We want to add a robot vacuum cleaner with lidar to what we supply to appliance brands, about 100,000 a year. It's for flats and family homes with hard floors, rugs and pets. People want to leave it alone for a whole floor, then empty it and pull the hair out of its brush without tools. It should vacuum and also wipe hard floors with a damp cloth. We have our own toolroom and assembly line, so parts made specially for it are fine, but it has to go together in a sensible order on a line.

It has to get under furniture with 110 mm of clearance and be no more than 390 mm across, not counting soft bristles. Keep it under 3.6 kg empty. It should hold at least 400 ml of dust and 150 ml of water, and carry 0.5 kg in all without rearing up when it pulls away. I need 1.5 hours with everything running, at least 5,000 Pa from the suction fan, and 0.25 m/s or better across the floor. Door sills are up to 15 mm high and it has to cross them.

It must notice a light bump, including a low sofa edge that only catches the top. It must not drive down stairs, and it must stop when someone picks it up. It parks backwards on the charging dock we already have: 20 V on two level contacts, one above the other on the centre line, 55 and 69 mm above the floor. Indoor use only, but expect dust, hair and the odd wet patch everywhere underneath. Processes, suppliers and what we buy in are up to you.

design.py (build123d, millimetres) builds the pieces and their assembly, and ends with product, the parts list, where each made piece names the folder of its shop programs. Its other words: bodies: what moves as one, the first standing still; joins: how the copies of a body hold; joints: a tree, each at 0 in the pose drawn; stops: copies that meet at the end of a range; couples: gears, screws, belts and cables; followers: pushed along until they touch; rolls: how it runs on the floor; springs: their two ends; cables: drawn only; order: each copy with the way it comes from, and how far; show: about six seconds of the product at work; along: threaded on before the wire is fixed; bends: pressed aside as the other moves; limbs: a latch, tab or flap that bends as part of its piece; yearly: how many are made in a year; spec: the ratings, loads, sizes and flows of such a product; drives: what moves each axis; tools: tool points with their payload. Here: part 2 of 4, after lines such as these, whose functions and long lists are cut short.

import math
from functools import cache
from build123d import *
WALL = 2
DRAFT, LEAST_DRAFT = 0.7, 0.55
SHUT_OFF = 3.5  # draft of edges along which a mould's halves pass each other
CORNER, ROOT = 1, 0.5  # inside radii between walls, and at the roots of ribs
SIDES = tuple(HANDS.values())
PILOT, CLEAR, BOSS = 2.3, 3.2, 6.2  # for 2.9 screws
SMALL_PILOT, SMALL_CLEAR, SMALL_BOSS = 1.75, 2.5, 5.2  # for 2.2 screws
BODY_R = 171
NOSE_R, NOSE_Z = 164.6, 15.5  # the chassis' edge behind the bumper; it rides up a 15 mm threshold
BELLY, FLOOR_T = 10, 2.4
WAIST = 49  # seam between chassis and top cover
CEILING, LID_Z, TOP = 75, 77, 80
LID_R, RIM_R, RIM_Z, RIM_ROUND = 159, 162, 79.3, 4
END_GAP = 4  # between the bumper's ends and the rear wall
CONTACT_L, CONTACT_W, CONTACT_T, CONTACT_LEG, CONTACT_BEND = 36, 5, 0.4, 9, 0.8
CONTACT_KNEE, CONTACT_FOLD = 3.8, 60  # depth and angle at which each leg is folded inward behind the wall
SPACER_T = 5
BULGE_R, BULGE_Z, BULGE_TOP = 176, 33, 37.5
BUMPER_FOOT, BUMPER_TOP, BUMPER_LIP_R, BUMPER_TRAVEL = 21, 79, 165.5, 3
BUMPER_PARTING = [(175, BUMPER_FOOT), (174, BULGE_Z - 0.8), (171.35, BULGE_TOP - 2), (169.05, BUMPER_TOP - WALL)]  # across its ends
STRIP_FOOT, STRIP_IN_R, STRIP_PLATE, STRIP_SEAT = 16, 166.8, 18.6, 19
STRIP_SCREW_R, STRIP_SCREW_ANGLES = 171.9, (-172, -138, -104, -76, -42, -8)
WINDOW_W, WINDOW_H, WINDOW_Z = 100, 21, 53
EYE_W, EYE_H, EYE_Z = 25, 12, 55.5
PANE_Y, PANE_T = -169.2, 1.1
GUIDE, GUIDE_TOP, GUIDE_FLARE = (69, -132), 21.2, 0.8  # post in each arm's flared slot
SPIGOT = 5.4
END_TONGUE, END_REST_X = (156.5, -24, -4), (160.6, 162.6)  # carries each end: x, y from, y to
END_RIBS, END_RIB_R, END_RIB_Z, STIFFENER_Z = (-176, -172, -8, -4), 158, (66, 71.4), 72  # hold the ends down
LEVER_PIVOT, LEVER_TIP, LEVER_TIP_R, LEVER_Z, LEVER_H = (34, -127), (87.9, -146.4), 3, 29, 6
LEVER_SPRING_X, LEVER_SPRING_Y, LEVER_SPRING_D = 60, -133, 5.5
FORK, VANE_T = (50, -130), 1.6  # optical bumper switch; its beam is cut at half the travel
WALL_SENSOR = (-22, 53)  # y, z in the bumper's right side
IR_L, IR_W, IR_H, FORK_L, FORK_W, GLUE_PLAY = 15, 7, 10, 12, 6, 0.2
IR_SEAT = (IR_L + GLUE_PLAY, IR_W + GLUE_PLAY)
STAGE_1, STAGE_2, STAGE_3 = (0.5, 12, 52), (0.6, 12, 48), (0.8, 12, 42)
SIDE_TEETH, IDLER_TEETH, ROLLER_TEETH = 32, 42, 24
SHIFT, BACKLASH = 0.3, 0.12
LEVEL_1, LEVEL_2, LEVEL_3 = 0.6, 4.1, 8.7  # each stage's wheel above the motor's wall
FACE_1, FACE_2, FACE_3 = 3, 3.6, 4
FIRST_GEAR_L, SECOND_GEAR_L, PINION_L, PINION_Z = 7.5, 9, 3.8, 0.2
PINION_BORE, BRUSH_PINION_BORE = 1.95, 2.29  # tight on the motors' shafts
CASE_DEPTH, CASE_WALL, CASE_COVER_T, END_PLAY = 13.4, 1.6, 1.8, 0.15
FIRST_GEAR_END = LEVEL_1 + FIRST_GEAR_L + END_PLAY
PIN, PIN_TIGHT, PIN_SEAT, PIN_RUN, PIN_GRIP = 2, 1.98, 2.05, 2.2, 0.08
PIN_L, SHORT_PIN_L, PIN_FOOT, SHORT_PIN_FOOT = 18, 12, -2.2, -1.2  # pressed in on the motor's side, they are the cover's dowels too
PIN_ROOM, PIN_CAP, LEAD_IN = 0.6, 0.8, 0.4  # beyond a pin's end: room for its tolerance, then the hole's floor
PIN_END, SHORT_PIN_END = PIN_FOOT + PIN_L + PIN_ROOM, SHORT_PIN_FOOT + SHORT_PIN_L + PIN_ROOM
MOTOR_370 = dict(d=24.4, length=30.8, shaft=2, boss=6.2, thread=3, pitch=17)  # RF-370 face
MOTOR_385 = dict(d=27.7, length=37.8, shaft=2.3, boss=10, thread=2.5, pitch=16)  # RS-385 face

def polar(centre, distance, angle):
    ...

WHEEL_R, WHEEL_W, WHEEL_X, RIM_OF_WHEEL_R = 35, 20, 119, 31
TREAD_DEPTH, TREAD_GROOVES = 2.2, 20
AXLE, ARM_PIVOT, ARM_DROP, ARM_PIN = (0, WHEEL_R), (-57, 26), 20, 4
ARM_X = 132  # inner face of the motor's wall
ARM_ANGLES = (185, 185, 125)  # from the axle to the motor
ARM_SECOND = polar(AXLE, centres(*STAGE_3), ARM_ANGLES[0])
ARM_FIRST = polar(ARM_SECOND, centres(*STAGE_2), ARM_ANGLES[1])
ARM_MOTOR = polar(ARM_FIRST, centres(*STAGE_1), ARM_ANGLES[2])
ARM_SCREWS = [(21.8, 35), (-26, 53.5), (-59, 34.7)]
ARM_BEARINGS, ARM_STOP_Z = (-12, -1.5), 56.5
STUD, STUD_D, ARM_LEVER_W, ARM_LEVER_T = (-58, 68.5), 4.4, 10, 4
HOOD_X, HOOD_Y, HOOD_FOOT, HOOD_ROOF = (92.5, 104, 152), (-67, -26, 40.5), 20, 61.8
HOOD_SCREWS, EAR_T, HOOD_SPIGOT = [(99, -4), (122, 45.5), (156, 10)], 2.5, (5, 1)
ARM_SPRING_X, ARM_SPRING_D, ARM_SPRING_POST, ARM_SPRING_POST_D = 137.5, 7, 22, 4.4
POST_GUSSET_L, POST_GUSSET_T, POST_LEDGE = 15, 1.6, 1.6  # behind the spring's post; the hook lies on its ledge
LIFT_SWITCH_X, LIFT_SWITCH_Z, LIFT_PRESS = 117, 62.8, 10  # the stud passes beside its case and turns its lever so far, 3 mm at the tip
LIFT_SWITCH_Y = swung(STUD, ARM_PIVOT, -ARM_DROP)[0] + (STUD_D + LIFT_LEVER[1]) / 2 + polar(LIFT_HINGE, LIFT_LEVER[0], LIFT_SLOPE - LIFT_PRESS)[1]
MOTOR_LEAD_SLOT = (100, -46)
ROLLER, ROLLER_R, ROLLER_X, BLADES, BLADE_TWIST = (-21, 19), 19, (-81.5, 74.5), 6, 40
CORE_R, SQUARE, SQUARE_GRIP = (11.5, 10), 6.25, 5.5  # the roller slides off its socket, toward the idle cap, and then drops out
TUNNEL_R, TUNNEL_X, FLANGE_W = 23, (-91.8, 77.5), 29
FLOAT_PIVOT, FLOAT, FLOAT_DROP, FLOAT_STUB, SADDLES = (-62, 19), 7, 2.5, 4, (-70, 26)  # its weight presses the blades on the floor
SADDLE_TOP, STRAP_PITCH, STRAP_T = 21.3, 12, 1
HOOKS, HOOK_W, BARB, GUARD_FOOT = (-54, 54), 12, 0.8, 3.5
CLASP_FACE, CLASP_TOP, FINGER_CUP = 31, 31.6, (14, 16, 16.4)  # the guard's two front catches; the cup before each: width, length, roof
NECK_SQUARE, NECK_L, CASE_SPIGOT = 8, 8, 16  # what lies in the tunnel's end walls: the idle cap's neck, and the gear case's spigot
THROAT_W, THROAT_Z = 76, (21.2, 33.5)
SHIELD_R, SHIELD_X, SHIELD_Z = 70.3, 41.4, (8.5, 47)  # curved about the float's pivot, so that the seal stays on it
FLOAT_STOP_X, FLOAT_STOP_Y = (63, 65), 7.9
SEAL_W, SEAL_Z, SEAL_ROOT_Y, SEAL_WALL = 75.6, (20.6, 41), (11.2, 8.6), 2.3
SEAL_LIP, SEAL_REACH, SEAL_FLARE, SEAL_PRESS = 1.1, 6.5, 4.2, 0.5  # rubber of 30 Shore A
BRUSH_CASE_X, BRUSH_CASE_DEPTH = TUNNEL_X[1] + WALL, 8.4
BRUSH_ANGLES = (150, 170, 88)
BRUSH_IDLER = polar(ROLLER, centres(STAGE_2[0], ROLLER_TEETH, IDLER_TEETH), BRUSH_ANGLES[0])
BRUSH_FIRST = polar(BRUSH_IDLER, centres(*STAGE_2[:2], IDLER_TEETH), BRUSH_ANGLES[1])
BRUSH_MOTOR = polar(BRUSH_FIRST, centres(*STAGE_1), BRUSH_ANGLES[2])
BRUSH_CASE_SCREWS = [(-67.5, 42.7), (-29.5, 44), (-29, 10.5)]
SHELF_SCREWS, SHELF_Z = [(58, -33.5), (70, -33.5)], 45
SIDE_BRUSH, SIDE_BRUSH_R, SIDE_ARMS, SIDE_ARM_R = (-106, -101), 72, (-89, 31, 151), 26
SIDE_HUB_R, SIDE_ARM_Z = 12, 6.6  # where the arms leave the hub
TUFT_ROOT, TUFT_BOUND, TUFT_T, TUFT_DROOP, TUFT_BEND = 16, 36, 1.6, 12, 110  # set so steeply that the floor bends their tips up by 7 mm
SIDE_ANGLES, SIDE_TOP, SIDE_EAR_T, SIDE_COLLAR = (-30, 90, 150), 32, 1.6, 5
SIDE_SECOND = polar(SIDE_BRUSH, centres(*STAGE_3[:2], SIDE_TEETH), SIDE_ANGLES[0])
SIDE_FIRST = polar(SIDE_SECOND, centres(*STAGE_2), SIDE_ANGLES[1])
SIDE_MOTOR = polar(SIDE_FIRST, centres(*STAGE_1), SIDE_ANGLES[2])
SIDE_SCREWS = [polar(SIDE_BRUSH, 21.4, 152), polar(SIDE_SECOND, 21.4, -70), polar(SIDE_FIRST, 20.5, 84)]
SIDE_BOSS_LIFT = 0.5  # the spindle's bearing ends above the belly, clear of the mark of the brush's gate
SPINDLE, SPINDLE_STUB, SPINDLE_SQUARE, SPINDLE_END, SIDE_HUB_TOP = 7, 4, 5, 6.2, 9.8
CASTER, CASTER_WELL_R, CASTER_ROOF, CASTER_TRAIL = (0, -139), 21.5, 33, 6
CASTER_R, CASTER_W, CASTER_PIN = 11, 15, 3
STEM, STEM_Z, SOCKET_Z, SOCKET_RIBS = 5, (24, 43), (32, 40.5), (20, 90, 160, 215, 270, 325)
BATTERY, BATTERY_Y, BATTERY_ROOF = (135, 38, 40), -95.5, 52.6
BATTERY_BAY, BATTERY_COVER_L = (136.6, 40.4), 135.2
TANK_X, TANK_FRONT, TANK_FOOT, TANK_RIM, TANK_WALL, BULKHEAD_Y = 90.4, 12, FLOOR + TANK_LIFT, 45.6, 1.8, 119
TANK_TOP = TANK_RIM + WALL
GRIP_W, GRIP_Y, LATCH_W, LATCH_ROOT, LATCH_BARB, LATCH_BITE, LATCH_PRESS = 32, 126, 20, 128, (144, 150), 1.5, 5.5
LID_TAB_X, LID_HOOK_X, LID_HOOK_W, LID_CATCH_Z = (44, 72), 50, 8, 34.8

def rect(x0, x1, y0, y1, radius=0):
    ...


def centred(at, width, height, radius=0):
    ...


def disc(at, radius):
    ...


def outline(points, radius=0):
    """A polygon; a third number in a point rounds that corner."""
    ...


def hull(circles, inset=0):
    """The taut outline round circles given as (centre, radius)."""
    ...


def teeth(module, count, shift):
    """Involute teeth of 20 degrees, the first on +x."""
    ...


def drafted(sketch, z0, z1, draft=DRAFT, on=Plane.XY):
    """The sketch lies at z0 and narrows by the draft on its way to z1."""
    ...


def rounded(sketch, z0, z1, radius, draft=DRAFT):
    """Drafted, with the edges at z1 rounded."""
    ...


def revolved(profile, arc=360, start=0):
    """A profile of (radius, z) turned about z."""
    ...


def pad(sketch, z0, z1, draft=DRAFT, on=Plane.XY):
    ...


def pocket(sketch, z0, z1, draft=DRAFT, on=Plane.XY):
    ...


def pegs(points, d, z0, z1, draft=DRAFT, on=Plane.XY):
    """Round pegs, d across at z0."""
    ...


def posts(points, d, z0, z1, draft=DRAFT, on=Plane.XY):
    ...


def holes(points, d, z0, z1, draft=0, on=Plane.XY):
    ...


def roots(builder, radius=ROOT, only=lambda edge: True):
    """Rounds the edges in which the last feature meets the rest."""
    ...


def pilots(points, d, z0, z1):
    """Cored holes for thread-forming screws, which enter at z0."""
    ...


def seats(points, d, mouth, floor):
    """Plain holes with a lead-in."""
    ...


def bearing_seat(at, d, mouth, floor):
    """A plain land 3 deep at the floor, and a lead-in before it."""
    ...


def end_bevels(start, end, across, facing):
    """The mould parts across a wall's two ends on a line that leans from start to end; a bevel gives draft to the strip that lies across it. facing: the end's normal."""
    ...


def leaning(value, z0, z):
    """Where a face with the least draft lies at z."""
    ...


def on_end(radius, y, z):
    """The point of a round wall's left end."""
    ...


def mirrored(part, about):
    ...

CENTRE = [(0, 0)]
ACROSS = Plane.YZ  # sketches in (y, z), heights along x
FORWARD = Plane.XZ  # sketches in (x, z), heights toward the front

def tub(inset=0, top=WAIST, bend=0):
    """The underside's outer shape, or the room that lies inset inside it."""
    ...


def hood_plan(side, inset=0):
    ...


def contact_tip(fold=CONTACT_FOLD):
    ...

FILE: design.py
def make_contact(fold=CONTACT_FOLD):
    """A strip whose two legs go straight through their slots and are then folded over behind the land."""
    half, t, r, tip = CONTACT_L / 2, CONTACT_T, CONTACT_BEND, contact_tip(fold)
    end = [tip, polar(tip, t, -fold)]
    if fold:
        end = [(half - t, -CONTACT_KNEE, r), *end, (half, -CONTACT_KNEE - t * math.tan(math.radians(fold / 2)), r + t)]
    with BuildPart() as contact:
        pad(outline([(0, 0), (half - t, 0, r), *end, (half, t, r + t), (0, t)]), -CONTACT_W / 2, CONTACT_W / 2, 0)
        mirror(about=Plane.YZ)
    return contact.part


SPACER_OUTLINE = [(RIM_R + 0.5, 52, 1), (BODY_R - 0.5, 52, 1), (BODY_R - 0.5, 81, 1), (174, 85, 2), (174, 95, 2), (161, 95, 2), (161, 86, 1),
                  (157.5, TOP + 0.4, 0.5), (RIM_R + 0.5, TOP + 0.4, 0.5)]


def make_transit_spacer():
    with BuildPart() as spacer:
        pad(outline(SPACER_OUTLINE), 0, SPACER_T, 0)
    return spacer.part


# Bumper

def behind_bumper():
    """Trims its ends, with draft."""
    return drafted(rect(-200, 200, -END_GAP / 2 - 0.6, 50), TOP, 0, LEAST_DRAFT)


def strip_screws():
    return [polar((0, 0), STRIP_SCREW_R, a) for a in STRIP_SCREW_ANGLES]


def window_plan(grow=0):
    w, low, high = WINDOW_W / 2 + grow, WINDOW_Z - WINDOW_H / 2 - grow, WINDOW_Z + WINDOW_H / 2 + grow
    return outline([(2 - w, low, 6 + grow), (w - 2, low, 6 + grow), (w, high, 2.5 + grow), (-w, high, 2.5 + grow)])


def bumper_inside(z):
    return BODY_R - WALL + 0.5 - 0.0125 * (z - BULGE_Z)


def end_rib_slab():
    return drafted(rect(150, 180, -0.75, 0.75), TOP, END_RIB_Z[0] - 1)


def end_rib_neck():
    """Where a rib's shelf meets its upright, which leans for the steel that passes it."""
    return BUMPER_LIP_R - (BUMPER_TOP - WALL - END_RIB_Z[1]) * math.tan(math.radians(SHUT_OFF))


def make_bumper():
    lip = BUMPER_TOP - WALL
    with BuildPart() as bumper:
        add(revolved([(BULGE_R - WALL, BUMPER_FOOT), (BULGE_R, BUMPER_FOOT, 0.6), (BULGE_R - 0.2, BULGE_Z, 3), (BODY_R + 0.45, BULGE_TOP, 2),
                      (BODY_R - 0.1, BUMPER_TOP, RIM_ROUND), (BUMPER_LIP_R, BUMPER_TOP, 0.5), (BUMPER_LIP_R, lip), (bumper_inside(lip), lip, 2),
                      (bumper_inside(BULGE_TOP - 1), BULGE_TOP - 1), (BULGE_R - WALL - 0.15, BULGE_Z - 1, CORNER)], 180, 180))
        add(behind_bumper(), mode=Mode.SUBTRACT)
        for line in (BUMPER_PARTING[:2], BUMPER_PARTING[2:]):
            end_bevels(*[on_end(r, -leaning(END_GAP / 2 + 0.6, TOP, z), z) for r, z in line], (-1, 0, 0), (0, 1, 0))
        for a in STRIP_SCREW_ANGLES:  # bosses inside the bulge
            add(revolved([(bumper_inside(BUMPER_FOOT), BUMPER_FOOT), (BULGE_R - 1, BUMPER_FOOT), (BULGE_R - 1.2, BULGE_Z - 0.7),
                          (bumper_inside(BULGE_TOP - 0.5), BULGE_TOP - 0.5)], 3, a - 1.5)
                & (Rot(0, 0, a) * drafted(rect(160, 180, -2.3, 2.3), BULGE_TOP, BUMPER_FOOT - 1)))
        (low, high), wall = END_RIB_Z, bumper_inside(BULGE_Z)
        rib = outline([(END_RIB_R, high), (END_RIB_R + 0.1, low + 2), (BUMPER_LIP_R, low), (wall, low), (wall, lip + 0.3), (BUMPER_LIP_R + 0.5, lip + 0.3),
                       (BUMPER_LIP_R, lip), (end_rib_neck(), high)])
        add([Rot(0, 0, a) * (drafted(rib, -2, 2, 0, FORWARD) & end_rib_slab()) for a in END_RIBS])  # reach under the top cover's edge
        roots(bumper)
        pilots(strip_screws(), SMALL_PILOT, BUMPER_FOOT, BULGE_Z)
        pocket(window_plan(), 150, 180, 0, FORWARD)
        pocket(centred(WALL_SENSOR, *IR_SEAT), -180, -150, 0, ACROSS)
    return bumper.part


def make_bumper_strip():
    top, slot, tip = BUMPER_FOOT, SPIGOT / 2 + 0.2, FORK[1] - BUMPER_TRAVEL / 2
    (x, y), branch = GUIDE, FORK[1] - FORK_W / 2 - BUMPER_TRAVEL - 1
    with BuildPart() as strip:
        add(revolved([(STRIP_IN_R, top), (STRIP_IN_R, STRIP_PLATE), (BULGE_R - 3.8, STRIP_PLATE), (BULGE_R - 3.7, STRIP_FOOT), (BULGE_R - 2.1, STRIP_FOOT, 0.6),
                      (BULGE_R - 0.3, top - 0.8), (BULGE_R - 1.2, top - 0.8), (BULGE_R - 1.2, top)], 180, 180))
        pocket(rect(-200, 200, -END_GAP / 2 - 0.2, 50), STRIP_FOOT - 1, top + 1)
        for s in SIDES:  # slotted arm with the vane for its optical switch, and the end's tongue
            vane = rect(s * FORK[0] - VANE_T / 2, s * FORK[0] + VANE_T / 2, branch - 1, tip)
            with BuildSketch() as arm:
                add([hull([((s * x, y + 0.3), 6), ((s * x * 1.05, -180), 9)]), rect(s * END_TONGUE[0], s * 180, *END_TONGUE[1:], 2)])
                add([rect(s * (FORK[0] - VANE_T / 2), s * x, branch - 4, branch), vane])
                Circle(STRIP_IN_R + 1, mode=Mode.INTERSECT)
                add(hull([((s * x, y - 0.2), slot), *[((s * x + k * GUIDE_FLARE, y + 0.2 - BUMPER_TRAVEL), slot) for k in SIDES]]), mode=Mode.SUBTRACT)
            extrude(Plane.XY.offset(STRIP_PLATE) * arm.sketch, top - STRIP_PLATE)
            pad(vane, STRIP_PLATE, STRIP_FOOT + 1)
        inside = disc((0, 0), BULGE_R - 3) - disc((0, 0), NOSE_R + BUMPER_TRAVEL + 0.4)
        for at in strip_screws():  # collars that carry the skirt past the screws' recesses
            pad(disc(at, 4.6) & inside, STRIP_PLATE, STRIP_FOOT)
        holes(strip_screws(), 4.6, STRIP_FOOT - 1, STRIP_SEAT, DRAFT)
        holes(strip_screws(), SMALL_CLEAR, STRIP_SEAT, top)
    return strip.part


def window_shell(outer, inner):
    """A cone that follows the bumper's inner face, so far outside and inside it."""
    low, high = WINDOW_Z - WINDOW_H, WINDOW_Z + WINDOW_H
    return revolved([(bumper_inside(low) - inner, low), (bumper_inside(low) + outer, low), (bumper_inside(high) + outer, high),
                     (bumper_inside(high) - inner, high)], 60, 240)


def make_sensor_window():
    """Black to the eye, clear to the infrared lasers."""
    with BuildPart() as pane:
        add(window_shell(0, 1.5) & drafted(window_plan(2.5), 150, 180, 0, FORWARD))
        add(window_shell(0.8, 0.5) & (drafted(window_plan(-0.1), 150, 180, 0, FORWARD) - drafted(window_plan(-2.5), 150, 180, 0, FORWARD)))  # rim that centres it
        add(window_shell(1.3, 0.5) & drafted(centred((0, EYE_Z), EYE_W + 2.4, EYE_H + 2.4, 1.5), 150, 180, 0, FORWARD))  # frame of the camera's pane
        pocket(centred((0, EYE_Z), EYE_W + 0.2, EYE_H + 0.2, 0.6), -PANE_Y, 180, 0, FORWARD)
        pocket(centred((0, EYE_Z), EYE_W - 3, EYE_H - 3, 0.6), 150, 180, 0, FORWARD)
        for s in SIDES:
            add(window_shell(0.5, 0.5) & drafted(centred((s * 33, EYE_Z - 0.5), 20, 7, 1.5), 150, 180, 0, FORWARD))  # before the line lasers
    return pane.part


def make_bumper_lever():
    """One lever serves both sides, turned over."""
    local = lambda x, y: (x - LEVER_PIVOT[0], y - LEVER_PIVOT[1])
    tip, seat = local(*LEVER_TIP), local(LEVER_SPRING_X, LEVER_SPRING_Y)
    with BuildPart() as lever:
        with BuildSketch() as plan:
            Circle(5)
            add([hull([((0, 0), 2), (tip, 1.5)]), disc(tip, LEVER_TIP_R), rect(seat[0] - 3.5, seat[0] + 3.5, seat[1] - 1.6, seat[1])])
            Circle(SPIGOT / 2 + 0.12, mode=Mode.SUBTRACT)
            add(disc(tip, 1.2), mode=Mode.SUBTRACT)
        extrude(plan.sketch, LEVER_H / 2, both=True)
        posts([(seat[0], 0)], 4, -seat[1] + 1, -seat[1] - 3, 0, FORWARD)  # peg in the spring
    return lever.part


def coil(outer, wire, length):
    with BuildPart() as spring:
        posts(CENTRE, outer, 0, length, 0)
        holes(CENTRE, outer - 2 * wire, 0, length)
    return spring.part


LEVER_SPRING_WIRE, ARM_SPRING_WIRE = 0.4, 0.7
LEVER_SPRING_FITTED = BATTERY_Y - BATTERY_BAY[1] / 2 - WALL + 0.2 - LEVER_SPRING_Y
ARM_SPRING_FITTED = ARM_SPRING_POST - ARM_SPRING_POST_D / 2 - STUD[0] - STUD_D / 2


def make_lever_spring():
    return coil(LEVER_SPRING_D, LEVER_SPRING_WIRE, LEVER_SPRING_FITTED)


def make_suspension_spring():
    """It lies between stud and post; its hooks reach on round both."""
    return coil(ARM_SPRING_D, ARM_SPRING_WIRE, ARM_SPRING_FITTED)


# Gears

def make_pinion():
    with BuildPart() as pinion:
        pad(teeth(*STAGE_1[:2], SHIFT), 0, PINION_L, 0)
        holes(CENTRE, PINION_BORE, 0, PINION_L)
        holes(CENTRE, PINION_BORE + 0.6, 0, 0.3, 45)
    return pinion.part


def make_brush_pinion():
    with BuildPart() as pinion:
        pad(teeth(*STAGE_1[:2], SHIFT), 0, PINION_L, 0)
        holes(CENTRE, BRUSH_PINION_BORE, 0, PINION_L)
    return pinion.part


def gear_wheel(module, count, face, hub, shift=-SHIFT):
    """Teeth, with the web thinned from both sides between rim and hub."""
    pad(teeth(module, count, shift), 0, face, 0)
    for z, way in ((0, 1), (face, -1)):
        add(revolved([(hub, z), (hub + 0.2, z + way * 0.7), (module * count / 2 - 2.6, z + way * 0.7), (module * count / 2 - 2.4, z)]), mode=Mode.SUBTRACT)


def make_first_gear():
    with BuildPart() as gear:
        gear_wheel(STAGE_1[0], STAGE_1[2], FACE_1, 4.8)
        pad(teeth(*STAGE_2[:2], SHIFT), FACE_1, FIRST_GEAR_L, 0)
        holes(CENTRE, PIN_RUN, 0, FIRST_GEAR_L)
    return gear.part


def make_second_gear():
    with BuildPart() as gear:
        gear_wheel(STAGE_2[0], STAGE_2[2], FACE_2, 6.2)
        pad(teeth(*STAGE_3[:2], SHIFT), FACE_2, SECOND_GEAR_L, 0)
        holes(CENTRE, PIN_RUN, 0, SECOND_GEAR_L)
    return gear.part


def make_axle_gear():
    with BuildPart() as gear:
        gear_wheel(STAGE_3[0], STAGE_3[2], FACE_3, 5)
        holes(CENTRE, 4.92, 0, FACE_3)
    return gear.part


def make_idler():
    with BuildPart() as gear:
        gear_wheel(STAGE_2[0], IDLER_TEETH, FACE_2, 4.8)
        holes(CENTRE, PIN_RUN, 0, FACE_2)
    return gear.part


SOCKET_MOUTH = -2 * WALL  # flush with the tunnel's inside


def make_roller_gear():
    with BuildPart() as gear:
        posts(CENTRE, 11.6, LEVEL_2, SOCKET_MOUTH, 0.5)
        pad(teeth(STAGE_2[0], ROLLER_TEETH, SHIFT), LEVEL_2, BRUSH_CASE_DEPTH - 0.3, 0)
        posts(CENTRE, 4, LEVEL_2, BRUSH_CASE_DEPTH + CASE_COVER_T, 0)
        pocket(centred((0, 0), SQUARE + 0.15, SQUARE + 0.15, 0.5), SOCKET_MOUTH, SOCKET_MOUTH + SQUARE_GRIP + 0.3, 0.5)
        holes(CENTRE, 4, 0, SOCKET_MOUTH + SQUARE_GRIP + 1, DRAFT)  # takes the mark of the roller's gate
        holes(CENTRE, 1.6, 0, BRUSH_CASE_DEPTH + CASE_COVER_T)
    return gear.part


def make_spindle_gear():
    shoulder, square, end = CASE_DEPTH - END_PLAY - LEVEL_3, SIDE_TOP - SIDE_HUB_TOP - LEVEL_3, SIDE_TOP - SPINDLE_END - LEVEL_3
    with BuildPart() as gear:
        gear_wheel(STAGE_3[0], SIDE_TEETH, FACE_3, 4.5)
        posts(CENTRE, SPINDLE_STUB + 0.1, 0, 0.2 - LEVEL_3, 0.5)  # upper journal
        posts(CENTRE, 9, FACE_3 - 1, shoulder, 0)
        posts(CENTRE, SPINDLE, shoulder, square, 0.5)
        pad(centred((0, 0), SPINDLE_SQUARE, SPINDLE_SQUARE, 0.5), square, end, 0.5)
        pilots(CENTRE, SMALL_PILOT, end, FACE_3 / 2)
    return gear.part


def motor_screws(motor, at, toward):
    """Square to the line from the motor to the gear that it drives."""
    return [polar(at, motor["pitch"] / 2, toward + a) for a in (90, 270)]


def motor_seat(motor, at, toward):
    holes([at], motor["boss"] + 0.1, -WALL, 0)
    holes(motor_screws(motor, at, toward), motor["thread"] + 0.3, -WALL, 0)


def gear_pins(places, foot):
    """Bosses that the gears run on, with the tight seats of their pins; places: (centre, level)."""
    for at, level in places:
        posts([at], 5, 0, level - END_PLAY)
        if foot - PIN_CAP < -WALL:
            posts([at], 5, -WALL, foot - PIN_CAP)
        seats([at], PIN_TIGHT, level - END_PLAY, foot)


def case_cover(circles, screws, depth):
    pad(hull(circles), depth, depth + CASE_COVER_T, 3)
    holes(screws, SMALL_CLEAR, depth, depth + CASE_COVER_T)


# Wheel modules

ARM_CIRCLES = [(AXLE, 20), (ARM_SECOND, 17.4), (ARM_FIRST, 16.1), (ARM_MOTOR, 13.8), (ARM_PIVOT, 5), (ARM_SCREWS[0], 3.4)]
ARM_TUBE_END, ARM_STUD_END = HOOD_X[0] + WALL + 0.4 - ARM_X, -7.5


@cache
def make_left_arm():
    lever = CASE_DEPTH - ARM_LEVER_T
    with BuildPart() as arm:
        pad(hull(ARM_CIRCLES), CASE_DEPTH, -WALL)
        pad(centred(AXLE, 6, 2 * (ARM_STOP_Z - AXLE[1])) & rect(-9, 9, AXLE[1], TOP), CASE_DEPTH, -WALL)  # meets the housing under load
        pad(hull([(STUD, ARM_LEVER_W / 2), ((STUD[0], ARM_MOTOR[1]), ARM_LEVER_W / 2)]), CASE_DEPTH, lever)
        posts([STUD], STUD_D + 0.2, lever, ARM_STUD_END, 0.5)
        add(rounded(hull(ARM_CIRCLES, CASE_WALL), CASE_DEPTH, 0, CASE_WALL / 2), mode=Mode.SUBTRACT)
        posts([ARM_PIVOT], 8.4, 0, CASE_DEPTH)
        posts([ARM_PIVOT], 8.6, -WALL, ARM_TUBE_END)
        holes([ARM_PIVOT], ARM_PIN + 1.1, CASE_DEPTH, ARM_TUBE_END + 3, LEAST_DRAFT)
        holes([ARM_PIVOT], ARM_PIN + 0.2, ARM_TUBE_END, ARM_TUBE_END + 3)  # it runs on the pin here and in its cover
        posts(ARM_SCREWS, SMALL_BOSS, 0, CASE_DEPTH)
        pilots(ARM_SCREWS, SMALL_PILOT, CASE_DEPTH, 0)
        add(pegs([AXLE], 14.7, -ROOT, ARM_BEARINGS[1] + 5, 1.5) + pegs([AXLE], 14.9, ROOT - WALL, ARM_BEARINGS[0], 1))
        roots(arm, CORNER)
        holes([AXLE], 9.5, ARM_BEARINGS[1], ARM_BEARINGS[0], DRAFT)
        bearing_seat(AXLE, 11, ARM_BEARINGS[0], ARM_BEARINGS[0] + 5)  # for 685 bearings
        bearing_seat(AXLE, 11, ARM_BEARINGS[1] + 5, ARM_BEARINGS[1])
        gear_pins([(ARM_FIRST, LEVEL_1), (ARM_SECOND, LEVEL_2)], PIN_FOOT)
        motor_seat(MOTOR_370, ARM_MOTOR, ARM_ANGLES[2])
    return arm.part


@cache
def make_left_arm_cover():
    end = HOOD_X[2] - WALL - 0.4 - ARM_X
    with BuildPart() as cover:
        case_cover(ARM_CIRCLES, ARM_SCREWS, CASE_DEPTH)
        posts([ARM_FIRST], 5, CASE_DEPTH, FIRST_GEAR_END)
        posts([ARM_FIRST, ARM_SECOND], 5, CASE_DEPTH, PIN_END + PIN_CAP)
        seats([ARM_FIRST], PIN_SEAT, FIRST_GEAR_END, PIN_END)
        seats([ARM_SECOND], PIN_SEAT, CASE_DEPTH, PIN_END)
        posts([ARM_PIVOT], 8, CASE_DEPTH, end)
        holes([ARM_PIVOT], ARM_PIN + 0.2, CASE_DEPTH, end)
    return cover.part


def make_right_arm():
    return mirrored(make_left_arm(), Plane.XY)


def make_right_arm_cover():
    return mirrored(make_left_arm_cover(), Plane.XY)


def spring_post():
    y, foot, top = ARM_SPRING_POST, HOOD_ROOF - ROOT, STUD[1] - ARM_SPRING_WIRE / 2
    side = outline([(y, foot), (y + POST_GUSSET_L, foot), (y + POST_GUSSET_L, HOOD_ROOF + 1), (y + ARM_SPRING_POST_D / 2 + POST_LEDGE, top), (y, top)])
    gusset = drafted(side, 0, 200, 0, ACROSS) & drafted(centred((ARM_SPRING_X, y), POST_GUSSET_T, 2 * POST_GUSSET_L), foot, CEILING)
    return gusset + pegs([(ARM_SPRING_X, y)], ARM_SPRING_POST_D + 0.15, foot, CEILING - 1)


def wheel_dome(inset=0):
    """Rises out of the housing's roof over the tyre."""
    sides = drafted(rect(WHEEL_X - 13.5 + inset, WHEEL_X + 13.5 - inset, -40, 40), HOOD_ROOF - 1.5 - inset / 2, TOP)
    dome = (sides & pegs([AXLE], 2 * (WHEEL_R + 4 - inset), 0, 200, 0, ACROSS)[0]).solid()
    return dome.fillet(CORNER + WALL - inset, dome.edges().filter_by(GeomType.LINE, reverse=True))


@cache
def make_left_wheel_housing():
    under, lever_x = HOOD_ROOF - WALL, ARM_X + CASE_DEPTH
    edge, angle = STUD[0] + ARM_LEVER_W / 2 - ARM_PIVOT[0], math.radians(ARM_DROP)
    stop = ARM_PIVOT[0] + edge / math.cos(angle) + (HOOD_ROOF - ARM_PIVOT[1]) * math.tan(angle)  # where the lever ends its swing
    with BuildPart() as hood:
        add(rounded(hood_plan(1), HOOD_FOOT, HOOD_ROOF, 1))
        add(wheel_dome())
        for (x, y), (u, v) in zip(HOOD_SCREWS, ((6, 0), (0, -6), (-6, 0))):
            pad(hull([((x, y), 4), ((x + u, y + v), 4)]), HOOD_FOOT, HOOD_FOOT + EAR_T, 0)
        add(rounded(hood_plan(1, WALL), HOOD_FOOT, under, CORNER), mode=Mode.SUBTRACT)
        add(wheel_dome(WALL), mode=Mode.SUBTRACT)
        holes(HOOD_SCREWS, CLEAR, HOOD_FOOT, HOOD_FOOT + EAR_T)
        holes(HOOD_SCREWS, HOOD_SPIGOT[0] + 0.2, HOOD_FOOT, HOOD_FOOT + HOOD_SPIGOT[1] + 0.1, 15)  # sit on the chassis' spigots
        pad(rect(ARM_X + 2, HOOD_X[2] - 1.5, -1, 1), under, ARM_STOP_Z)
        pocket(rect(lever_x - ARM_LEVER_T - 0.5, lever_x + 0.5, STUD[0] - ARM_LEVER_W / 2 - 0.5, stop), under, HOOD_ROOF, 0)
        pocket(rect(ARM_X + ARM_STUD_END - 1, lever_x, STUD[0] - 3, STUD[0] + 3), under, HOOD_ROOF, 0)
        pocket(centred(MOTOR_LEAD_SLOT, 7, 18, 3), under, HOOD_ROOF, 0)
        add(spring_post())  # the top cover keeps the hook on it
        roots(hood)
        pad(centred((LIFT_SWITCH_X, LIFT_SWITCH_Y - 1.5), 12, 6), HOOD_ROOF, LIFT_SWITCH_Z, 0)
        posts([(LIFT_SWITCH_X + s * 3.25, LIFT_SWITCH_Y) for s in SIDES], 1.9, LIFT_SWITCH_Z, LIFT_SWITCH_Z + 5, 0)
        holes([ARM_PIVOT], ARM_PIN - PIN_GRIP, 0, 200, on=ACROSS)
    return hood.part


def make_right_wheel_housing():
    return mirrored(make_left_wheel_housing(), Plane.YZ)


def pin_profile(d, length):
    """A pin under a flat head; it is knurled next to the head."""
    return [(0, -length), (d / 2 - 0.3, -length), (d / 2, 0.5 - length), (d / 2, 0), (0.8 * d, 0), (0.8 * d, 0.3 * d), (0, 0.3 * d)]


ARM_PIN_L = 60


def make_arm_pin():
    with BuildPart() as pin:
        add(revolved(pin_profile(ARM_PIN, ARM_PIN_L)))
    return pin.part


WHEEL_FACE = WHEEL_X - WHEEL_W / 2 - ARM_X  # its inner face, measured like the gears
AXLE_STEPS = [(4.5, WHEEL_FACE + 2.2), (5, ARM_BEARINGS[0]), (6.6, ARM_BEARINGS[1] + 5), (5, LEVEL_3), (0, LEVEL_3 + FACE_3 + 0.3)]  # diameter, from


def axle_profile():
    corners = [(d / 2, z) for (d, z0), (_, z1) in zip(AXLE_STEPS, AXLE_STEPS[1:]) for z in (z0, z1)]
    (r0, z0), (r1, z1) = corners[0], corners[-1]
    return [(0, z0), (r0 - 0.3, z0), (r0, z0 + 0.5), *corners[1:-1], (r1, z1 - 0.3), (r1 - 0.3, z1), (0, z1)]


def make_axle():
    """Knurled where the wheel and the gear are pressed on."""
    with BuildPart() as axle:
        add(revolved(axle_profile()))
    return axle.part


def wheel_rim():
    r, mid = RIM_OF_WHEEL_R, WHEEL_W / 2
    return revolved([(0, 0), (r - 0.15, 0), (r, mid - 1), (r + 0.8, mid - 1), (r + 0.8, mid + 1), (r, mid + 1), (r - 0.15, WHEEL_W), (0, WHEEL_W)])


WHEEL_HUB, WHEEL_BORE, WHEEL_BORE_FOOT = ARM_BEARINGS[0] - WHEEL_FACE, AXLE_STEPS[0][0] - 0.05, 2.1


def make_wheel():
    hub, point = WHEEL_HUB, WHEEL_BORE / 2 / math.tan(math.radians(59))
    with BuildPart() as wheel:
        add(wheel_rim())
        add(rounded(disc((0, 0), RIM_OF_WHEEL_R - WALL), WHEEL_W, WALL, CORNER), mode=Mode.SUBTRACT)
        posts(CENTRE, 9, WALL - ROOT, hub - 0.6)
        roots(wheel, CORNER)
        rib = drafted(rect(3, RIM_OF_WHEEL_R - 1.5, -0.7, 0.7), WALL - ROOT, hub - 1.5)
        with PolarLocations(0, 6):
            add(rib)
        roots(wheel)
        posts(CENTRE, 6.8, WALL, hub, 0)  # bears on the inner ring only
        add(revolved([(0, WHEEL_BORE_FOOT - point), (WHEEL_BORE / 2, WHEEL_BORE_FOOT), (WHEEL_BORE / 2, hub), (0, hub)]), mode=Mode.SUBTRACT)  # drilled after moulding
    return wheel.part


def make_tyre():
    mid = WHEEL_W / 2
    with BuildPart() as tyre:
        add(revolved([(0, 0), (WHEEL_R, 0, 1.2), (WHEEL_R, WHEEL_W, 1.2), (0, WHEEL_W)]))
        add(wheel_rim(), mode=Mode.SUBTRACT)
        for row, z in enumerate((0, WHEEL_W)):  # two staggered rows of lugs
            groove = drafted(rect(WHEEL_R - TREAD_DEPTH, WHEEL_R + 1, -2.3, 2.3), z, mid)
            with PolarLocations(0, TREAD_GROOVES, start_angle=row * 180 / TREAD_GROOVES):
                add(groove, mode=Mode.SUBTRACT)
    return tyre.part


# Main brush

def tunnel(radius, x0, x1, way):
    """Half of the brush tunnel, above (1) or below (-1) the roller's axis, with drafted ends."""
    ends = drafted(rect(x0, x1, ROLLER[0] - 40, ROLLER[0] + 40), ROLLER[1], ROLLER[1] + way * 30)
    return ends & pegs([ROLLER], 2 * radius, -100, 100, 0, ACROSS)[0]


def tunnel_notches(way):
    """One takes the idle cap's neck, the other the gear case's spigot; their leaning sides close on these near the corners."""
    places = ((TUNNEL_X[0] + NECK_L / 2, NECK_L + 2 * WALL, NECK_SQUARE, 0.6), (TUNNEL_X[1], 3 * WALL, CASE_SPIGOT, 0.8))
    return [drafted(centred((x, ROLLER[0]), length, side + flare), ROLLER[1], ROLLER[1] + way * (side / 2 + 0.05), SHUT_OFF) for x, length, side, flare in places]


def tunnel_room(way, corner=0):
    room = tunnel(TUNNEL_R - WALL, TUNNEL_X[0] + WALL, TUNNEL_X[1] - WALL, way).solid()
    if corner:
        room = room.fillet(corner, room.edges().filter_by(GeomType.LINE, reverse=True))
    add([room, *tunnel_notches(way)], mode=Mode.SUBTRACT)


HOOK_FACE = TUNNEL_R + 3  # from the roller's axis to the hooks' outer faces


def round_pivot(radius):
    return pegs([FLOAT_PIVOT], 2 * radius, -100, 100, 0, ACROSS)[0]

def throat_bore():
    return drafted(rect(-THROAT_W / 2, THROAT_W / 2, *THROAT_Z, 2), -FLOAT_PIVOT[0] - SHIELD_R - 0.1, -ROLLER[0], DRAFT, FORWARD)


def make_brush_housing():
    y, z = ROLLER
    lift, reach = math.radians(FLOAT), FLOAT_STOP_Y - 0.25 - FLOAT_PIVOT[0]
    stop = FLOAT_PIVOT[1] + (WAIST - FLOAT_PIVOT[1] - reach * math.sin(lift)) / math.cos(lift)
    over_flange = lambda edge: edge.center().Z > z + WALL - ROOT
    with BuildPart() as housing:
        add(tunnel(TUNNEL_R, *TUNNEL_X, 1))
        pad(rect(*TUNNEL_X, y - FLANGE_W, y + FLANGE_W), z, z + WALL)
        fillet(housing.edges(Select.NEW).filter_by(Axis.X), CORNER)
        for x in HOOKS:
            pad(rect(x - HOOK_W / 2 - 3.5, x + HOOK_W / 2 + 3.5, y - CLASP_FACE - 3.5, y, 1), z, z + WALL, 0)
        pad(rect(-SHIELD_X, SHIELD_X, y, TANK_FRONT), z, THROAT_Z[1] + WALL)  # the throat
        roots(housing, only=over_flange)
        for front, root, end in ((1.2, THROAT_Z[1] + WALL, SHIELD_Z[1]), (6.2, z, SHIELD_Z[0])):  # the shield above and below it
            pad(rect(-SHIELD_X, SHIELD_X, front, TANK_FRONT), z, end)
            fillet(housing.edges().sort_by_distance((0, front, root))[0], CORNER)
        add(round_pivot(SHIELD_R), mode=Mode.INTERSECT)
        for s in SIDES:  # ribs that meet the deck when the brush has floated up
            pad(rect(*[s * x for x in FLOAT_STOP_X], -6, FLOAT_STOP_Y), z, stop)
            roots(housing, only=lambda edge: over_flange(edge) and edge.bounding_box().size.X < WALL / 2)
        posts(SHELF_SCREWS, BOSS + 0.3, z + 10, SHELF_Z)
        roots(housing)
        for x, way in zip(SADDLES, (1, -1)):  # arms to the float's pivots
            face = x + way * 3.4
            pad(hull([(FLOAT_PIVOT, 3), ((y - FLANGE_W + 2, z + 1), 1), ((y - FLANGE_W + 2, z + 2), 1)]), face, face + way * 3.5, 0, ACROSS)
            posts([FLOAT_PIVOT], FLOAT_STUB, face + way, x - way * 3.5, 0, ACROSS)
        tunnel_room(1, CORNER)
        add(throat_bore(), mode=Mode.SUBTRACT)
        pilots(SHELF_SCREWS, PILOT, SHELF_Z, SHELF_Z - 7.7)
        for x in HOOKS:
            for s, face in zip(SIDES, (HOOK_FACE, CLASP_FACE)):
                pocket(rect(x - HOOK_W / 2 - 0.3, x + HOOK_W / 2 + 0.3, y + s * (HOOK_FACE - 2.3), y + s * (face + 0.1)), z, z + WALL + ROOT, 0)
    return housing.part


def hook(face, root, catch, slope=0):
    """A snap hook's section, from its foot inside round to its foot outside; its catch is square, or rises by slope."""
    return [(face - 1.7, root), (face - 1.4, catch + 3.4), (face - 0.4, catch + 3.4), (face + BARB, catch + slope + 0.3), (face + BARB, catch + slope),
            (face, catch), (face - 0.15, root)]


def clasp(root, catch):
    """A hairpin spring's section. Its free leg has a square catch, and ends as a tab that a finger pushes toward the roller."""
    inner, outer, top, end = HOOK_FACE, CLASP_FACE, CLASP_TOP, BELLY + 0.3
    return [(inner - 1.7, root), (inner - 1.45, top, 2.5), (outer - 0.25, top, 2.5), (outer - 0.15, catch + 4), (outer + BARB, catch + 0.3), (outer + BARB, catch),
            (outer, catch), (outer - 0.12, end), (outer - 1.5, end), (outer - 1.75, top - 1.5, 1.1), (inner + 0.05, top - 1.5, 1.1), (inner - 0.2, root - WALL)]


def hook_width(x, z):
    """Slab in which a guard's hook lies; it narrows both ways from the parting."""
    return drafted(centred((x, ROLLER[0]), HOOK_W, 80), z, 0, SHUT_OFF) + drafted(centred((x, ROLLER[0]), HOOK_W, 80), z, CLASP_TOP + 1, SHUT_OFF)


GUARD_ROOT, GUARD_CATCH, GUARD_WINDOW = GUARD_FOOT + 6.5, ROLLER[1] + WALL + 0.05, 15.2
LIP_FOOT, LIP_BLADE, LIP_ROOT, LIP_KEYS = 0.8, 0.8, 3.4, 8  # it clears a hard floor, so that the roller's blades carry the float


def lip_keys():
    """Tapered holes through the guard, which the lip's rubber fills."""
    pitch = ROLLER_L / LIP_KEYS
    return pegs([(ROLLER_X[0] + (k + 0.5) * pitch, ROLLER[0] + GUARD_WINDOW + 2.2) for k in range(LIP_KEYS)], 2.6, GUARD_ROOT, GUARD_FOOT - 0.5, 4)


def make_brush_guard():
    """Two clasps hold its front; once that is down, its rear hooks slip out."""
    y, z = ROLLER
    shell = [(TUNNEL_R, z), (TUNNEL_R + 0.15, GUARD_ROOT)]
    rear, front = [*shell, *hook(HOOK_FACE, GUARD_ROOT, GUARD_CATCH, BARB), (HOOK_FACE - 0.2, GUARD_ROOT - WALL)], shell + clasp(GUARD_ROOT, GUARD_CATCH)
    section = outline([(y + u, *v) for u, *v in rear[::-1]] + [(y - u, *v) for u, *v in front])
    flange = TUNNEL_X[0] + NECK_L
    with BuildPart() as guard:
        add(tunnel(TUNNEL_R, *TUNNEL_X, -1))
        for x in HOOKS:
            add(drafted(section, x - HOOK_W, x + HOOK_W, 0, ACROSS) & hook_width(x, z))
        tunnel_room(-1)
        pocket(rect(-100, 100, -60, 20), GUARD_FOOT, -5, 0)
        pocket(rect(TUNNEL_X[0] + 2.3, TUNNEL_X[1] - 2.3, y - GUARD_WINDOW, y + GUARD_WINDOW), 0, GUARD_FOOT + 2, 0)
        add(drafted(rect(flange - WALL, flange, y - 40, y + 40), GUARD_FOOT, z, LEAST_DRAFT) & tunnel(TUNNEL_R - 0.3, *TUNNEL_X, -1))  # keeps the roller in its socket
        add([*tunnel_notches(-1), *lip_keys()], mode=Mode.SUBTRACT)
    return guard.part


def make_guard_lip():
    """A squeegee behind the roller, moulded onto the guard."""
    edge, top = ROLLER[0] + GUARD_WINDOW, GUARD_FOOT + 2.5
    section = outline([(edge + 0.1, LIP_FOOT), (edge + 0.1 + LIP_BLADE, LIP_FOOT), (edge + 0.3 + LIP_BLADE, GUARD_FOOT - 1), (edge + LIP_ROOT, GUARD_FOOT - 0.8),
                       (edge + LIP_ROOT + 0.1, top), (edge, top)])
    with BuildPart() as lip:
        add(drafted(section, -100, 100, 0, ACROSS) & drafted(rect(*ROLLER_X, -40, 40), top, 0))
        add(tunnel(TUNNEL_R, *TUNNEL_X, -1) & drafted(rect(-100, 100, -40, 40), GUARD_FOOT, ROLLER[1], 0), mode=Mode.SUBTRACT)
        add(lip_keys())
        add(tunnel(TUNNEL_R - WALL, *TUNNEL_X, -1), mode=Mode.SUBTRACT)
    return lip.part


def seal_ring(inset, ahead=0):
    """A section of the throat's seal, in the leaning plane of its lip's root or ahead of it."""
    up = Vector(0, SEAL_ROOT_Y[1] - SEAL_ROOT_Y[0], SEAL_Z[1] - SEAL_Z[0])
    plane = Plane((0, sum(SEAL_ROOT_Y) / 2 - ahead, sum(SEAL_Z) / 2), (1, 0, 0), Vector(1, 0, 0).cross(up))
    return plane * centred((0, 0), SEAL_W - 2 * inset, up.length - 2 * inset, 4 - inset)


def make_throat_seal():
    """A collar on the tank; its thin lip is bent back by the brush housing's shield."""
    with BuildPart() as seal:
        extrude(seal_ring(0), 8, dir=(0, 1, 0))
        loft([seal_ring(0), seal_ring(-SEAL_FLARE, SEAL_REACH)])
        loft([seal_ring(SEAL_LIP), seal_ring(SEAL_LIP - SEAL_FLARE, SEAL_REACH)], mode=Mode.SUBTRACT)
        extrude(seal_ring(SEAL_WALL), 8, dir=(0, 1, 0), mode=Mode.SUBTRACT)
        add([tank_room(), round_pivot(SHIELD_R - SEAL_PRESS)], mode=Mode.SUBTRACT)
        pocket(rect(-SEAL_W, SEAL_W, 0, TANK_FRONT), SHIELD_Z[1] - 3.3, TANK_TOP, 0)  # a land on the lip's upper edge
    return seal.part


CORE_BORE, CORE_SEAT = 17.9, (18.94, 6, 0.3)  # seat of a 698 bearing, bored after moulding: diameter, depth, chamfer
ROLLER_L = ROLLER_X[1] - ROLLER_X[0]
SQUARE_END = BRUSH_CASE_X + SOCKET_MOUTH + SQUARE_GRIP - ROLLER_X[0]


def core_outside():
    return revolved([(0, 0), (CORE_R[0], 0), (CORE_R[1], ROLLER_L), (0, ROLLER_L)])


def make_roller_core():
    with BuildPart() as core:
        add(core_outside())
        pad(centred((0, 0), SQUARE, SQUARE, 0.7), ROLLER_L, SQUARE_END, 0.5)
        chamfer(core.faces().sort_by(Axis.Z)[-1].edges(), LEAD_IN)
        holes(CENTRE, CORE_BORE, 0, ROLLER_L - WALL, LEAST_DRAFT)
        holes(CENTRE, CORE_SEAT[0], 0, CORE_SEAT[1])
        holes(CENTRE, CORE_SEAT[0] + 2 * CORE_SEAT[2], 0, 1, 45)
        holes(CENTRE, 2.6, ROLLER_L - 3, SQUARE_END - 1.5, DRAFT)
    return core.part


def make_roller_blades():
    """The blades meet in a V whose ends run ahead of its point, so that it leads the dirt to the throat."""
    with BuildSketch() as section:
        Circle(CORE_R[0] + 1)
        with PolarLocations(ROLLER_R / 2, BLADES):
            Rectangle(ROLLER_R, 1.4)
    half = Solid.extrude_linear_with_rotation(section.sketch.face(), (0, 0, 0), (0, 0, ROLLER_L / 2), -BLADE_TWIST)
    with BuildPart() as blades:
        add([half, half.mirror(Plane.XY.offset(ROLLER_L / 2))])
        add(core_outside(), mode=Mode.SUBTRACT)
    return blades.part


def make_idle_cap():
    """Its square neck lies between housing and guard; the roller's bearing sits on its stub."""
    inside, bearing = NECK_L, ROLLER_X[0] - TUNNEL_X[0]
    with BuildPart() as cap:
        pad(centred((0, 0), NECK_SQUARE + 0.05, NECK_SQUARE + 0.05, 0.8), inside, 0, 0.5)
        posts(CENTRE, 20, inside, bearing - 0.6, 0)
        posts(CENTRE, 11, inside, bearing, 0)
        posts(CENTRE, 8.04, bearing, bearing + 6, 0)
        holes(CENTRE, 5, 0, bearing + 4.4, DRAFT)
    return cap.part


BRUSH_CIRCLES = [(ROLLER, 10.6), (BRUSH_IDLER, 15.7), (BRUSH_FIRST, 16.1), (BRUSH_MOTOR, 13.8), *[(at, 3.4) for at in BRUSH_CASE_SCREWS]]


def shelf_holes(d):
    return pegs([(y, x - BRUSH_CASE_X) for x, y in SHELF_SCREWS], d, -SHELF_Z + 0.5, -SHELF_Z - EAR_T - 0.5, 0, FORWARD)


def make_brush_gear_case():
    y = SHELF_SCREWS[0][1]
    with BuildPart() as case:
        pad(hull(BRUSH_CIRCLES), BRUSH_CASE_DEPTH, -WALL)
        pocket(hull(BRUSH_CIRCLES, CASE_WALL), BRUSH_CASE_DEPTH, 0)
        pad(rect(y - 3.6, y + 3.6, SHELF_Z - 0.1, SHELF_Z + EAR_T + 0.1), -WALL, SHELF_SCREWS[0][0] - 4 - BRUSH_CASE_X, LEAST_DRAFT)  # screwed onto the housing
        add(shelf_holes(CLEAR), mode=Mode.SUBTRACT)
        pad(centred(ROLLER, CASE_SPIGOT, CASE_SPIGOT, 3), -WALL, SOCKET_MOUTH)  # centres the drive in the tunnel and takes its torque
        posts(BRUSH_CASE_SCREWS, SMALL_BOSS, 0, BRUSH_CASE_DEPTH)
        pilots(BRUSH_CASE_SCREWS, SMALL_PILOT, BRUSH_CASE_DEPTH, 0)
        posts([ROLLER], 15.2, 0, LEVEL_2 - 0.3)
        holes([ROLLER], 11.82, LEVEL_2, SOCKET_MOUTH, LEAST_DRAFT)
        gear_pins([(BRUSH_FIRST, LEVEL_1), (BRUSH_IDLER, LEVEL_2 + 0.4)], SHORT_PIN_FOOT)
        motor_seat(MOTOR_385, BRUSH_MOTOR, BRUSH_ANGLES[2])
    return case.part


def make_brush_gear_cover():
    with BuildPart() as cover:
        case_cover(BRUSH_CIRCLES, BRUSH_CASE_SCREWS, BRUSH_CASE_DEPTH)
        posts([BRUSH_FIRST, BRUSH_IDLER], 6.6, BRUSH_CASE_DEPTH, SHORT_PIN_END + PIN_CAP)
        seats([BRUSH_FIRST, BRUSH_IDLER], PIN_SEAT, BRUSH_CASE_DEPTH, SHORT_PIN_END)
        holes([ROLLER], 4.2, 0, BRUSH_CASE_DEPTH + CASE_COVER_T)
    return cover.part


STRAP_L, STRAP_W, STRAP_R = STRAP_PITCH + 8, 6.4, 2


def make_pivot_strap():
    with BuildPart() as strap:
        pad(centred((0, 0), STRAP_W, STRAP_L, STRAP_R), 0, STRAP_T, 0)
        holes([(0, s * STRAP_PITCH / 2) for s in SIDES], CLEAR, 0, STRAP_T)
    return strap.part


# Side brush

SIDE_CIRCLES = [(SIDE_BRUSH, 16.2), (SIDE_SECOND, 17.4), (SIDE_FIRST, 16.1), (SIDE_MOTOR, 13.8)]


def side_ears():
    return Sketch([hull([(at, 4), (centre, 5)]).face() for at, (centre, _) in zip(SIDE_SCREWS, SIDE_CIRCLES)])


def make_side_gear_case():
    floor = SIDE_TOP - CASE_DEPTH
    with BuildPart() as case:
        pad(hull(SIDE_CIRCLES), SIDE_TOP, floor - WALL)
        pad(side_ears(), SIDE_TOP - SIDE_EAR_T, SIDE_TOP, 0)
        pocket(hull(SIDE_CIRCLES, CASE_WALL), SIDE_TOP, floor)
        posts([SIDE_BRUSH], SPINDLE + 4.1, floor - 1, BELLY + SIDE_BOSS_LIFT)
        holes([SIDE_BRUSH], SPINDLE + 0.22, floor, BELLY, LEAST_DRAFT)
        posts([SIDE_FIRST], 5, floor, SIDE_TOP - FIRST_GEAR_END)
        posts([SIDE_FIRST, SIDE_SECOND], 5, floor, SIDE_TOP - PIN_END - PIN_CAP)
        seats([SIDE_FIRST], PIN_SEAT, SIDE_TOP - FIRST_GEAR_END, SIDE_TOP - PIN_END)
        seats([SIDE_SECOND], PIN_SEAT, floor, SIDE_TOP - PIN_END)
        holes(SIDE_SCREWS, SIDE_COLLAR, SIDE_TOP - SIDE_EAR_T, SIDE_TOP)
    return case.part


def make_side_gear_cover():
    """Carries the motor, the gears' pins and the spindle's upper bearing. Its collars hold the case on until both are screwed down."""
    bearing = 0.3 - LEVEL_2
    with BuildPart() as cover:
        pad(hull(SIDE_CIRCLES), 0, WALL, 0)
        pad(side_ears(), 0, WALL, 0)
        posts(SIDE_SCREWS, SIDE_COLLAR + PIN_GRIP, 0, 0.1 - SIDE_EAR_T, 0)
        chamfer(cover.edges().group_by(Axis.Z)[0], 0.3)
        for at, level in ((SIDE_FIRST, LEVEL_1), (SIDE_SECOND, LEVEL_2)):
            posts([at], 5, 0, END_PLAY - level)
            posts([at], 5, WALL, PIN_CAP - PIN_FOOT)
            seats([at], PIN_TIGHT, END_PLAY - level, -PIN_FOOT)
        posts([SIDE_BRUSH], SPINDLE_STUB + 3.2, 0, bearing)
        holes([SIDE_BRUSH], SPINDLE_STUB + 0.24, bearing, 0.3, LEAST_DRAFT)
        holes([SIDE_MOTOR], MOTOR_370["boss"] + 0.1, 0, WALL)
        holes(motor_screws(MOTOR_370, SIDE_MOTOR, SIDE_ANGLES[2]), CLEAR, 0, WALL)
        holes(SIDE_SCREWS, CLEAR + 0.08, -SIDE_EAR_T, WALL, LEAST_DRAFT)
    return cover.part


def arm_height(radius):
    """Of the middle of a side brush's arm, and of its tuft until the floor bends it."""
    return SIDE_ARM_Z - (radius - SIDE_HUB_R) * math.tan(math.radians(TUFT_DROOP))


def sloping(thickness, start, end):
    """A band along that line, as wide as any arm."""
    half = thickness / 2
    return drafted(outline([(start, arm_height(start) - half), (end, arm_height(end) - half), (end, arm_height(end) + half), (start, arm_height(start) + half)]),
                   -10, 10, 0, FORWARD)


def tuft_fan():
    with BuildSketch() as fan:
        add(rect(TUFT_ROOT, TUFT_BOUND, -1.6, 1.6))
        for k in range(-2, 3):
            add(outline([(TUFT_BOUND - 1, 0.64 * k - 0.32), (SIDE_BRUSH_R, 2 * k - 0.75), (SIDE_BRUSH_R, 2 * k + 0.75), (TUFT_BOUND - 1, 0.64 * k + 0.32)]))
    return drafted(fan.sketch, -10, BELLY, 0)


@cache
def make_bristle_tuft():
    """A bundle of nylon bristles that fans out, as it lies bent on the floor."""
    half, end = TUFT_T / 2, SIDE_BRUSH_R + 1
    knee = SIDE_HUB_R + (SIDE_ARM_Z - half) / math.tan(math.radians(TUFT_DROOP))
    side = outline([(0, arm_height(0) - half), (knee, 0, TUFT_BEND), (end, 0), (end, TUFT_T), (knee, TUFT_T, TUFT_BEND), (0, arm_height(0) + half)])
    with BuildPart() as tuft:
        pad(side, -10, 10, 0, FORWARD)
        add(tuft_fan(), mode=Mode.INTERSECT)
    return tuft.part


def tuft_places():
    return [Rot(0, 0, a) for a in SIDE_ARMS]


def side_hub_hollow(grow=0):
    return revolved([(5 - grow, 0), (9.8 + grow, 0), (9.5 + grow, SIDE_HUB_TOP - 3.4 + grow), (5.2 - grow, SIDE_HUB_TOP - 2 + grow)])


def make_side_brush():
    """The spindle's square drives it; its screw only keeps it on."""
    seat, foot = SPINDLE_END - 1.5, 2.2
    arm = sloping(4, 8, SIDE_ARM_R + 1) & drafted(outline([(9, -3.5), (SIDE_ARM_R, -2.7, 1), (SIDE_ARM_R, 2.7, 1), (9, 3.5)]), 0, BELLY, 0)
    with BuildPart() as brush:
        add(revolved([(0, foot), (SIDE_HUB_R - 0.2, foot), (SIDE_HUB_R, SIDE_ARM_Z), (SIDE_HUB_R - 0.2, SIDE_HUB_TOP - 0.6, 1), (7, SIDE_HUB_TOP), (0, SIDE_HUB_TOP)]))
        add([place * arm for place in tuft_places()])
        add([*[place * make_bristle_tuft() for place in tuft_places()], side_hub_hollow()], mode=Mode.SUBTRACT)
        pocket(centred((0, 0), SPINDLE_SQUARE + 0.05, SPINDLE_SQUARE + 0.05), SIDE_HUB_TOP, SPINDLE_END, 0.5)
        holes(CENTRE, 6.4, 0, seat, DRAFT)
        holes(CENTRE, SMALL_CLEAR, 0, SPINDLE_END)
    return brush.part


# Caster

STEM_GROOVE = (4, SOCKET_Z[1] + 0.15, 0.74)  # for a DIN 6799 clip: diameter, from, width
STEM_COLLAR = (8, SOCKET_Z[0] - 1.2)
CHEEKS = (CASTER_W / 2 + 0.4, 10)


def stem_profile():
    (low, high), (d, start, width), (collar, under), r = STEM_Z, STEM_GROOVE, STEM_COLLAR, STEM / 2
    return [(0, low), (r - 0.3, low), (r, low + 0.5), (r, under), (collar / 2, under), (collar / 2, SOCKET_Z[0]), (r, SOCKET_Z[0]),
            (r, start), (d / 2, start), (d / 2, start + width), (r, start + width), (r, high - 0.3), (r - 0.3, high), (0, high)]


def make_caster_stem():
    with BuildPart() as stem:
        add(revolved(stem_profile()))
    return stem.part


CASTER_PIN_L = 20.5


def make_caster_pin():
    with BuildPart() as pin:
        add(revolved(pin_profile(CASTER_PIN, CASTER_PIN_L)))
    return pin.part


def make_caster_fork():
    plate = STEM_Z[0]
    with BuildPart() as fork:
        posts(CENTRE, 2 * CASTER_WELL_R - 4, plate, plate + 2.5, 0)
        posts(CENTRE, 10, plate, STEM_COLLAR[1])
        cheek = hull([((CASTER_TRAIL, CASTER_R), 4), ((-6, plate), 2), ((12, plate), 2)])
        for s in SIDES:
            add(drafted(cheek, -20, 20, 0, ACROSS) & drafted(rect(s * (CHEEKS[0] - 0.2), s * (CHEEKS[1] + 0.2), -20, 20), plate + 1, 0))
        holes(CENTRE, STEM - 0.08, plate, SOCKET_Z[0])
        holes([(CASTER_TRAIL, CASTER_R)], CASTER_PIN - PIN_GRIP, -20, 20, on=ACROSS)
    return fork.part


def make_caster_roller():
    half = CASTER_W / 2
    with BuildPart() as roller:
        add(revolved([(CASTER_PIN / 2 + 0.1, -half), (3.4, -half), (3.5, -1), (CASTER_R - 2.6, -1), (CASTER_R - 2.5, -half), (CASTER_R - 0.9, -half),
                      (CASTER_R, -0.2, 0), (CASTER_R, 0.2),
                      (CASTER_R - 0.9, half), (CASTER_R - 2.5, half), (CASTER_R - 2.6, 1), (3.5, 1), (3.4, half), (CASTER_PIN / 2 + 0.1, half)]))
    return roller.part


# Tank, deck and mop

def tank_plan(inset=0):
    with BuildSketch() as plan:
        add(rect(inset - TANK_X, TANK_X - inset, TANK_FRONT + inset, 190, 4 - inset))
        add(rect(-GRIP_W / 2 - inset, GRIP_W / 2 + inset, GRIP_Y - inset, 200, 3 + inset), mode=Mode.SUBTRACT)
    return plan.sketch


def tank_room(inset=0, top=TANK_RIM):
    """Its front leans only by the least draft, like its sides; the throat's seal sits on it."""
    return drafted(tank_plan(inset), top, TANK_FOOT + inset, LEAST_DRAFT) & tub(inset, CEILING)


BULKHEAD_T = 1.6


def dust_plan(inset=0):
    side = TANK_X - TANK_WALL - inset
    return rect(-side, side, TANK_FRONT + TANK_WALL + inset, BULKHEAD_Y - BULKHEAD_T / 2 - inset, max(3.5 - inset, 0.5))


def water_room():
    room = (tank_room(TANK_WALL) & drafted(rect(-100, 100, BULKHEAD_Y + BULKHEAD_T / 2, 200), TANK_RIM, TANK_FOOT, LEAST_DRAFT)).solid()
    return room.fillet(CORNER, [e for e in room.edges() if e.center().Z < TANK_RIM - 1])


def tank_mouth():
    return drafted(centred((0, sum(SEAL_Z) / 2), SEAL_W - 2 * SEAL_WALL, SEAL_Z[1] - SEAL_Z[0] - 2 * SEAL_WALL, 2), 40, -TANK_FRONT - 5, 0, FORWARD)


def lid_hook_width(side):
    """Slab in which a hook of the dust lid lies, and its ledge on the tank."""
    return drafted(centred((side * LID_HOOK_X, TANK_FRONT), LID_HOOK_W + 1, 10), TANK_TOP, LID_CATCH_Z - 4, SHUT_OFF)
